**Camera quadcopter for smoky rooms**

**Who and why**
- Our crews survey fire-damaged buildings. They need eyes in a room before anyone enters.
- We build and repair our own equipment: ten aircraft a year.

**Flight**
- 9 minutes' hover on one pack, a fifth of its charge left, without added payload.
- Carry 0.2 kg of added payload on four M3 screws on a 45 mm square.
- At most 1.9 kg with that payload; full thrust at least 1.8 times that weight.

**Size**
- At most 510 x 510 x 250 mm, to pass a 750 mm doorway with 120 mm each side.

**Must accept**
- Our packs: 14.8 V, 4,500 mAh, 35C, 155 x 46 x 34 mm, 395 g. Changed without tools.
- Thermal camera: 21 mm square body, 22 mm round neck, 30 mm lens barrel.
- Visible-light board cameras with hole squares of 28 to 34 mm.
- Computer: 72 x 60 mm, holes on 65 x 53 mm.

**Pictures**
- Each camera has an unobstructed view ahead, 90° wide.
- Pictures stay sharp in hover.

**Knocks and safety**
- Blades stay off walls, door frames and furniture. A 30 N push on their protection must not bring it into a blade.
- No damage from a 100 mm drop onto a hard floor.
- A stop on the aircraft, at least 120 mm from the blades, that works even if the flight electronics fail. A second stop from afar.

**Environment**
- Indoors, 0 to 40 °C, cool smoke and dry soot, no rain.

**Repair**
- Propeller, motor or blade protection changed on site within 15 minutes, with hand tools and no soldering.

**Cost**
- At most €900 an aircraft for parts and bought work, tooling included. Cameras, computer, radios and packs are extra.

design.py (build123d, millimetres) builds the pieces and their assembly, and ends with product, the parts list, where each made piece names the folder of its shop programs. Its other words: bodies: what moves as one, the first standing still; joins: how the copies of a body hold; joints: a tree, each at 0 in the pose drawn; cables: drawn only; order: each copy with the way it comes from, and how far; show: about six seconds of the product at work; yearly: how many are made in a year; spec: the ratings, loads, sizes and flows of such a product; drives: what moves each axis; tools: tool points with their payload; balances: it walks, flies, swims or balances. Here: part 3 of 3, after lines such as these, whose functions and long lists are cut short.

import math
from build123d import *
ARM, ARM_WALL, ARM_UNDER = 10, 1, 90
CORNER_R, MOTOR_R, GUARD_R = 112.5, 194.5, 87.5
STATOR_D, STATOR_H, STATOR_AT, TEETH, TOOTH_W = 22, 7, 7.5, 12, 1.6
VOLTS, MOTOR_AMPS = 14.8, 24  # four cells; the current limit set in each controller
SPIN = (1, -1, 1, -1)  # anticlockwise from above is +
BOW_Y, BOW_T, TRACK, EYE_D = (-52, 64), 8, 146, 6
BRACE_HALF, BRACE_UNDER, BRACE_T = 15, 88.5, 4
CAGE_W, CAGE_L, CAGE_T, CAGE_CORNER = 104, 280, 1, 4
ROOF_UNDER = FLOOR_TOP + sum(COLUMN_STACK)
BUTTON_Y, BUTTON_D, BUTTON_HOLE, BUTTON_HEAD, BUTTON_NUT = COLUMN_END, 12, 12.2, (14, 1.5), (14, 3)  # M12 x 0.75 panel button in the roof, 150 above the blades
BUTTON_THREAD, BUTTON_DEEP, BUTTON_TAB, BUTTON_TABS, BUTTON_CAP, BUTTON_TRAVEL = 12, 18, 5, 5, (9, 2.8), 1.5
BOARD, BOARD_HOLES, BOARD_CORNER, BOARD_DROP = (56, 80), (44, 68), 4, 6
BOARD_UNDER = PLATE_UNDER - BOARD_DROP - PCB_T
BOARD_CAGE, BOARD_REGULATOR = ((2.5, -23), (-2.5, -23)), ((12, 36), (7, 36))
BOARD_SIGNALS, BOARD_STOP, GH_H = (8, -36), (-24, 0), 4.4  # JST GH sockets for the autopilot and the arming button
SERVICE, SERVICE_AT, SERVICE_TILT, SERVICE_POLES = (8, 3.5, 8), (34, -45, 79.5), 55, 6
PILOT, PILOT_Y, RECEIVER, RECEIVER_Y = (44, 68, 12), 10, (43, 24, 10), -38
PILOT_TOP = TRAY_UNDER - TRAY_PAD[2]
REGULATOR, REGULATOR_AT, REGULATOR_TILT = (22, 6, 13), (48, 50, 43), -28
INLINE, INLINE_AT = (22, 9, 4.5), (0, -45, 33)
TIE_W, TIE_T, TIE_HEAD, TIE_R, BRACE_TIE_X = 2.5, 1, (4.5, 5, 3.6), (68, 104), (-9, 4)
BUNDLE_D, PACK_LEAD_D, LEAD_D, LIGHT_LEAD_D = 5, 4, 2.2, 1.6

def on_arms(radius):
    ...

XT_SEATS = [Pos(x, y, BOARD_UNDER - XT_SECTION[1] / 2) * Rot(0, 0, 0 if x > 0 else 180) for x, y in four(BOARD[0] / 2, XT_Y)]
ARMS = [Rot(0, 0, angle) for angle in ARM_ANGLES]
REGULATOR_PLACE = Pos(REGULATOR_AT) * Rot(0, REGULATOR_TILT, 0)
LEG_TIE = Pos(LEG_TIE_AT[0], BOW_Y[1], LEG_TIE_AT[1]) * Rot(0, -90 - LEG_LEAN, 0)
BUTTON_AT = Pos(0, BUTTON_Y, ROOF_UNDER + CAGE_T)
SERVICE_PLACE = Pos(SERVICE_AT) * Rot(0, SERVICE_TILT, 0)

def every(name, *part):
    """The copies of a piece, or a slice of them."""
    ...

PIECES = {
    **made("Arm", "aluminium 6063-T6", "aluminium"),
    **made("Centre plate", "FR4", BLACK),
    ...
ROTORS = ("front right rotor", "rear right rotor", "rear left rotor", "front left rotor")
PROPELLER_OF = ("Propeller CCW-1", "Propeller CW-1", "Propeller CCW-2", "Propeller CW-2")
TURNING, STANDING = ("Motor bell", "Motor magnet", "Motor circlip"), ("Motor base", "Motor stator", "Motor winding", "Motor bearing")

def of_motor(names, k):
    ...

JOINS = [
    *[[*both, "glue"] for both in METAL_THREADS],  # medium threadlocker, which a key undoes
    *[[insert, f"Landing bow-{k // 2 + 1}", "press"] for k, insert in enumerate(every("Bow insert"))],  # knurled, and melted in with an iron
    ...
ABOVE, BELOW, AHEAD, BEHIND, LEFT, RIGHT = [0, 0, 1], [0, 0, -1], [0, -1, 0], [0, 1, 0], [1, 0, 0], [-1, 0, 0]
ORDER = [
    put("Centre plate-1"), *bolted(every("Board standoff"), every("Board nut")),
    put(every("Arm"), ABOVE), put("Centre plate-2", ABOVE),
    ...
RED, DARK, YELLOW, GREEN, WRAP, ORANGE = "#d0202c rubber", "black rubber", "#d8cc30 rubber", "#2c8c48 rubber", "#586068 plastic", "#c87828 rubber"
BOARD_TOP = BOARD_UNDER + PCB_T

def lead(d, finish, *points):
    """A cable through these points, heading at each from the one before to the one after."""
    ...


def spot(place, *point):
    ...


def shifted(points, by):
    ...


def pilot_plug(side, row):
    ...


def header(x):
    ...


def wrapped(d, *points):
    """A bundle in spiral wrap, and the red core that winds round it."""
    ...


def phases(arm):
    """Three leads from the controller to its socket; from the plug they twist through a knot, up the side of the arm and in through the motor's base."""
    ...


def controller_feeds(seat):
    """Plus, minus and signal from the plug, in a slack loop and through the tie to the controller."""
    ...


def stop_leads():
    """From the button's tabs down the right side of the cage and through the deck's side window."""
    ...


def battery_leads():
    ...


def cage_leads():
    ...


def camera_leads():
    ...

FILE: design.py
def tray_leads():
    tied_at = BRACE_UNDER - 6.3
    mouth = BOARD_SIGNALS[0], -BOARD[1] / 2, BOARD_UNDER - GH_H / 2
    yield from wrapped(BUNDLE_D, mouth, (9, -47, 80), (BRACE_TIE_X[1] - 1, BOW_Y[0], tied_at), (BRACE_TIE_X[0], BOW_Y[0], tied_at), (-24, -56, 82), (-38, -61, 80), (-49, -61, 71), (-52, -60, 59),
                       (-45, -55, 47), (-34, -48, 39), (-25, -37, 32), (-16, -24, 29.5), pilot_plug(-1, -2))
    yield lead(2, "white rubber", mouth, (13, -45, 80), (20, -46, 84), (27, -45.5, 85.5), spot(SERVICE_PLACE, -SERVICE[0] / 2, 0, 0))
    for (x, y), side, finish in zip(BOARD_REGULATOR, (1, -1), (RED, DARK)):
        along_leg = [spot(LEG_TIE, run, -(BOW_T + LIGHT_LEAD_D) / 2, -side * LIGHT_LEAD_D / 2) for run in (9, 0)]
        yield lead(LIGHT_LEAD_D, finish, (x, y, BOARD_TOP + 0.8), (x + 6, 43 - side, 83.5), (30, 47 - side, 82), (45, 54 - side, 78), *along_leg, (61 - side, 55, 54), spot(REGULATOR_PLACE, REGULATOR[0] / 2, 0, 2 + side))
    yield from wrapped(4.5, spot(REGULATOR_PLACE, -REGULATOR[0] / 2, 0, 0), (32, 42, 35), (25, 24, 30), (19, 2, 26.5), (14, -11, 28), pilot_plug(1, -2))
    yield lead(1.6, DARK, (-11, RECEIVER_Y - 8, PILOT_TOP - RECEIVER[2] - 3), (-16, -50, 37), (-22, -49, 35), (-20, -44.5, 33), (-INLINE[0] / 2, *INLINE_AT[1:]))
    yield lead(2, ORANGE, (INLINE[0] / 2, *INLINE_AT[1:]), (24, -48, 35), (33, -45, 39), (35, -38, 47), (29, -30, 56), (16, -26, 59), (-4, -25, 60), (-21, -23, 59), (-29, -15, 48), (-25, -6, 35), (-17, -3, 31), pilot_plug(-1, -1))
    for side, finish in ((-1, RED), (1, DARK)):
        yield lead(LEAD_D, finish, *shifted([pilot_plug(-1, 0), (-18, 10, 31), (-29, 8, 38), (-35, -2, 58), (-46, -10, 68), (-60, -12, 76), (-63, -18, 100), (-60, -28, 125), (-42, -40, 160), (-26, -46, 186), (-17, -54, 188), header(-15)], (0, side * LEAD_D / 2, 0)))
    yield lead(0.9, DARK, (-RECEIVER[0] / 2, -47, 49), (-28, -50, 46), (-31, -53, 40), (-27, -54, 33), (-10, -54, 31))
    yield lead(0.9, DARK, (RECEIVER[0] / 2, -47, 49), (25, -52, 46), (16, -54, 40), (4, -54, 37), (-4, -54, 33))


# Rails
#   14.8 V (16.8 charged), 24 A in hover, 97 A at most: battery (157 A), 12 AWG, main plug (the isolator), power board.
#     Like any flight pack it has no cut-out and the rail no fuse, since either would drop the aircraft; cell alarm and autopilot watch its voltage.
#   14.8 V, 24 A at most, four times: power board, XT30 plug, 18 AWG, 30 A speed controller with its current limit set to 24 A;
#     MR30 plug and three twisted 18 AWG phases to its 30 A motor, which has no brake or encoder.
#   5 V, 3 A, for the cage: the power board's fused converter, cage plug, computer and thermal camera; the computer feeds board camera, telemetry stick and video transmitter.
#   5 V, 3 A, for the tray: the power board's fused outlet, in-line regulator, left bundle, autopilot; the autopilot feeds inverter and receiver.
# Signals
#   The right bundle carries the four throttle signals and the pack's voltage between autopilot and power board; a white lead goes on to each controller.
#   A branch of it ends in the service plug, through which the controllers are set up.
#   USB leads take both cameras to the computer, and a single yellow lead keeps their frames in step; a serial lead joins computer and autopilot.
#   The balance lead feeds the cell alarm. The receiver's two thin leads are its aerials, and end free.
# Stop
#   Latched in, the arming button grounds all four throttle lines through diodes on the power board, whatever the autopilot does, and the controllers stop.
#   Once it is let out they start only from zero throttle; a broken lead can't stop them in flight.
#   From afar, the receiver's kill channel and the telemetry's stop signal each make the autopilot cut all four throttles.
CABLES = [
    *battery_leads(), *cage_leads(), *camera_leads(), *tray_leads(), *stop_leads(),
    *[cable for seat in XT_SEATS for cable in controller_feeds(seat)],
    *[cable for arm in ARMS for cable in phases(arm)],
]


def turned(*turns):
    """The rotors' angles after so many turns, each in its own sense."""
    return {rotor: 360 * spin * n for rotor, spin, n in zip(ROTORS, SPIN, turns)}


product = {
    "name": "Research quadcopter with visible and thermal cameras",
    "yearly": 10,
    "pieces": PIECES,
    # Cage and tray float on their dampers, and regulator, inverter and plugs hang in their leads; all count as frame
    "bodies": {"frame": [], "button": ["Arming cap-1"], **{rotor: [*of_motor(TURNING, k), PROPELLER_OF[k], f"Propeller nut-{k + 1}"] for k, rotor in enumerate(ROTORS)}},
    "joins": JOINS,
    "joints": [
        *[{"name": rotor, "type": "hinge", "on": "frame", "moves": rotor, "at": [*spot, ARM_UNDER - STATOR_AT], "axis": [0, 0, 1]} for rotor, spot in zip(ROTORS, on_arms(MOTOR_R))],
        {"name": "button", "type": "slide", "on": "frame", "moves": "button", "at": list(spot(BUTTON_AT, 0, 0, BUTTON_HEAD[1])), "axis": BELOW, "range": [0, BUTTON_TRAVEL]},
    ],
    # 1960 KV gives 4.9 mN m an ampere, less 1 A idle: 13.5 A lasting, 24 A at the controller's limit, which turns the propeller at 19,250 rpm for 8.7 N.
    # That takes 12.4 V, which the pack still gives under 97 A when four fifths are spent; the four lift twice the weight with the payload on
    "drives": [{"joint": rotor, "by": [f"Motor stator-{k + 1}", f"Motor bell-{k + 1}"], "rated": 0.06, "peak": 0.112, "speed": 115500, "brake": False} for k, rotor in enumerate(ROTORS)],
    "tools": [{"on": "Cage roof-1", "at": [0, 0, ROOF_UNDER + CAGE_T], "payload_kg": 0.2}],
    "balances": True,
    "cables": CABLES,
    "order": ORDER,
    "show": [
        {"move": turned(1, 1, 1, 1), "seconds": 1},  # spin up
        {"move": turned(5, 5, 5, 5), "seconds": 1.5, "steady": True},  # hover
        {"move": turned(8, 10, 10, 8), "seconds": 1.5, "steady": True},  # the rear pair runs faster: forward
        {"move": turned(13, 13, 15, 11), "seconds": 1.5, "steady": True},  # one diagonal runs faster: yaw, to search the room
        {"move": turned(14, 14, 16, 12), "seconds": 1},  # run down
        {"move": {"button": BUTTON_TRAVEL}, "seconds": 0.3},  # made safe
    ],
    "spec": {
        "grams": 1500,
        "size": [457, 457, 221],
        "volts": VOLTS,
        "watts": 350,  # in hover
        "run_hours": 0.15,
        "loads": [{"on": base, "newtons": 8.7, "way": ABOVE, "at": [*spot, ARM_UNDER]} for base, spot in zip(every("Motor base"), on_arms(MOTOR_R))],  # full thrust
    },
}
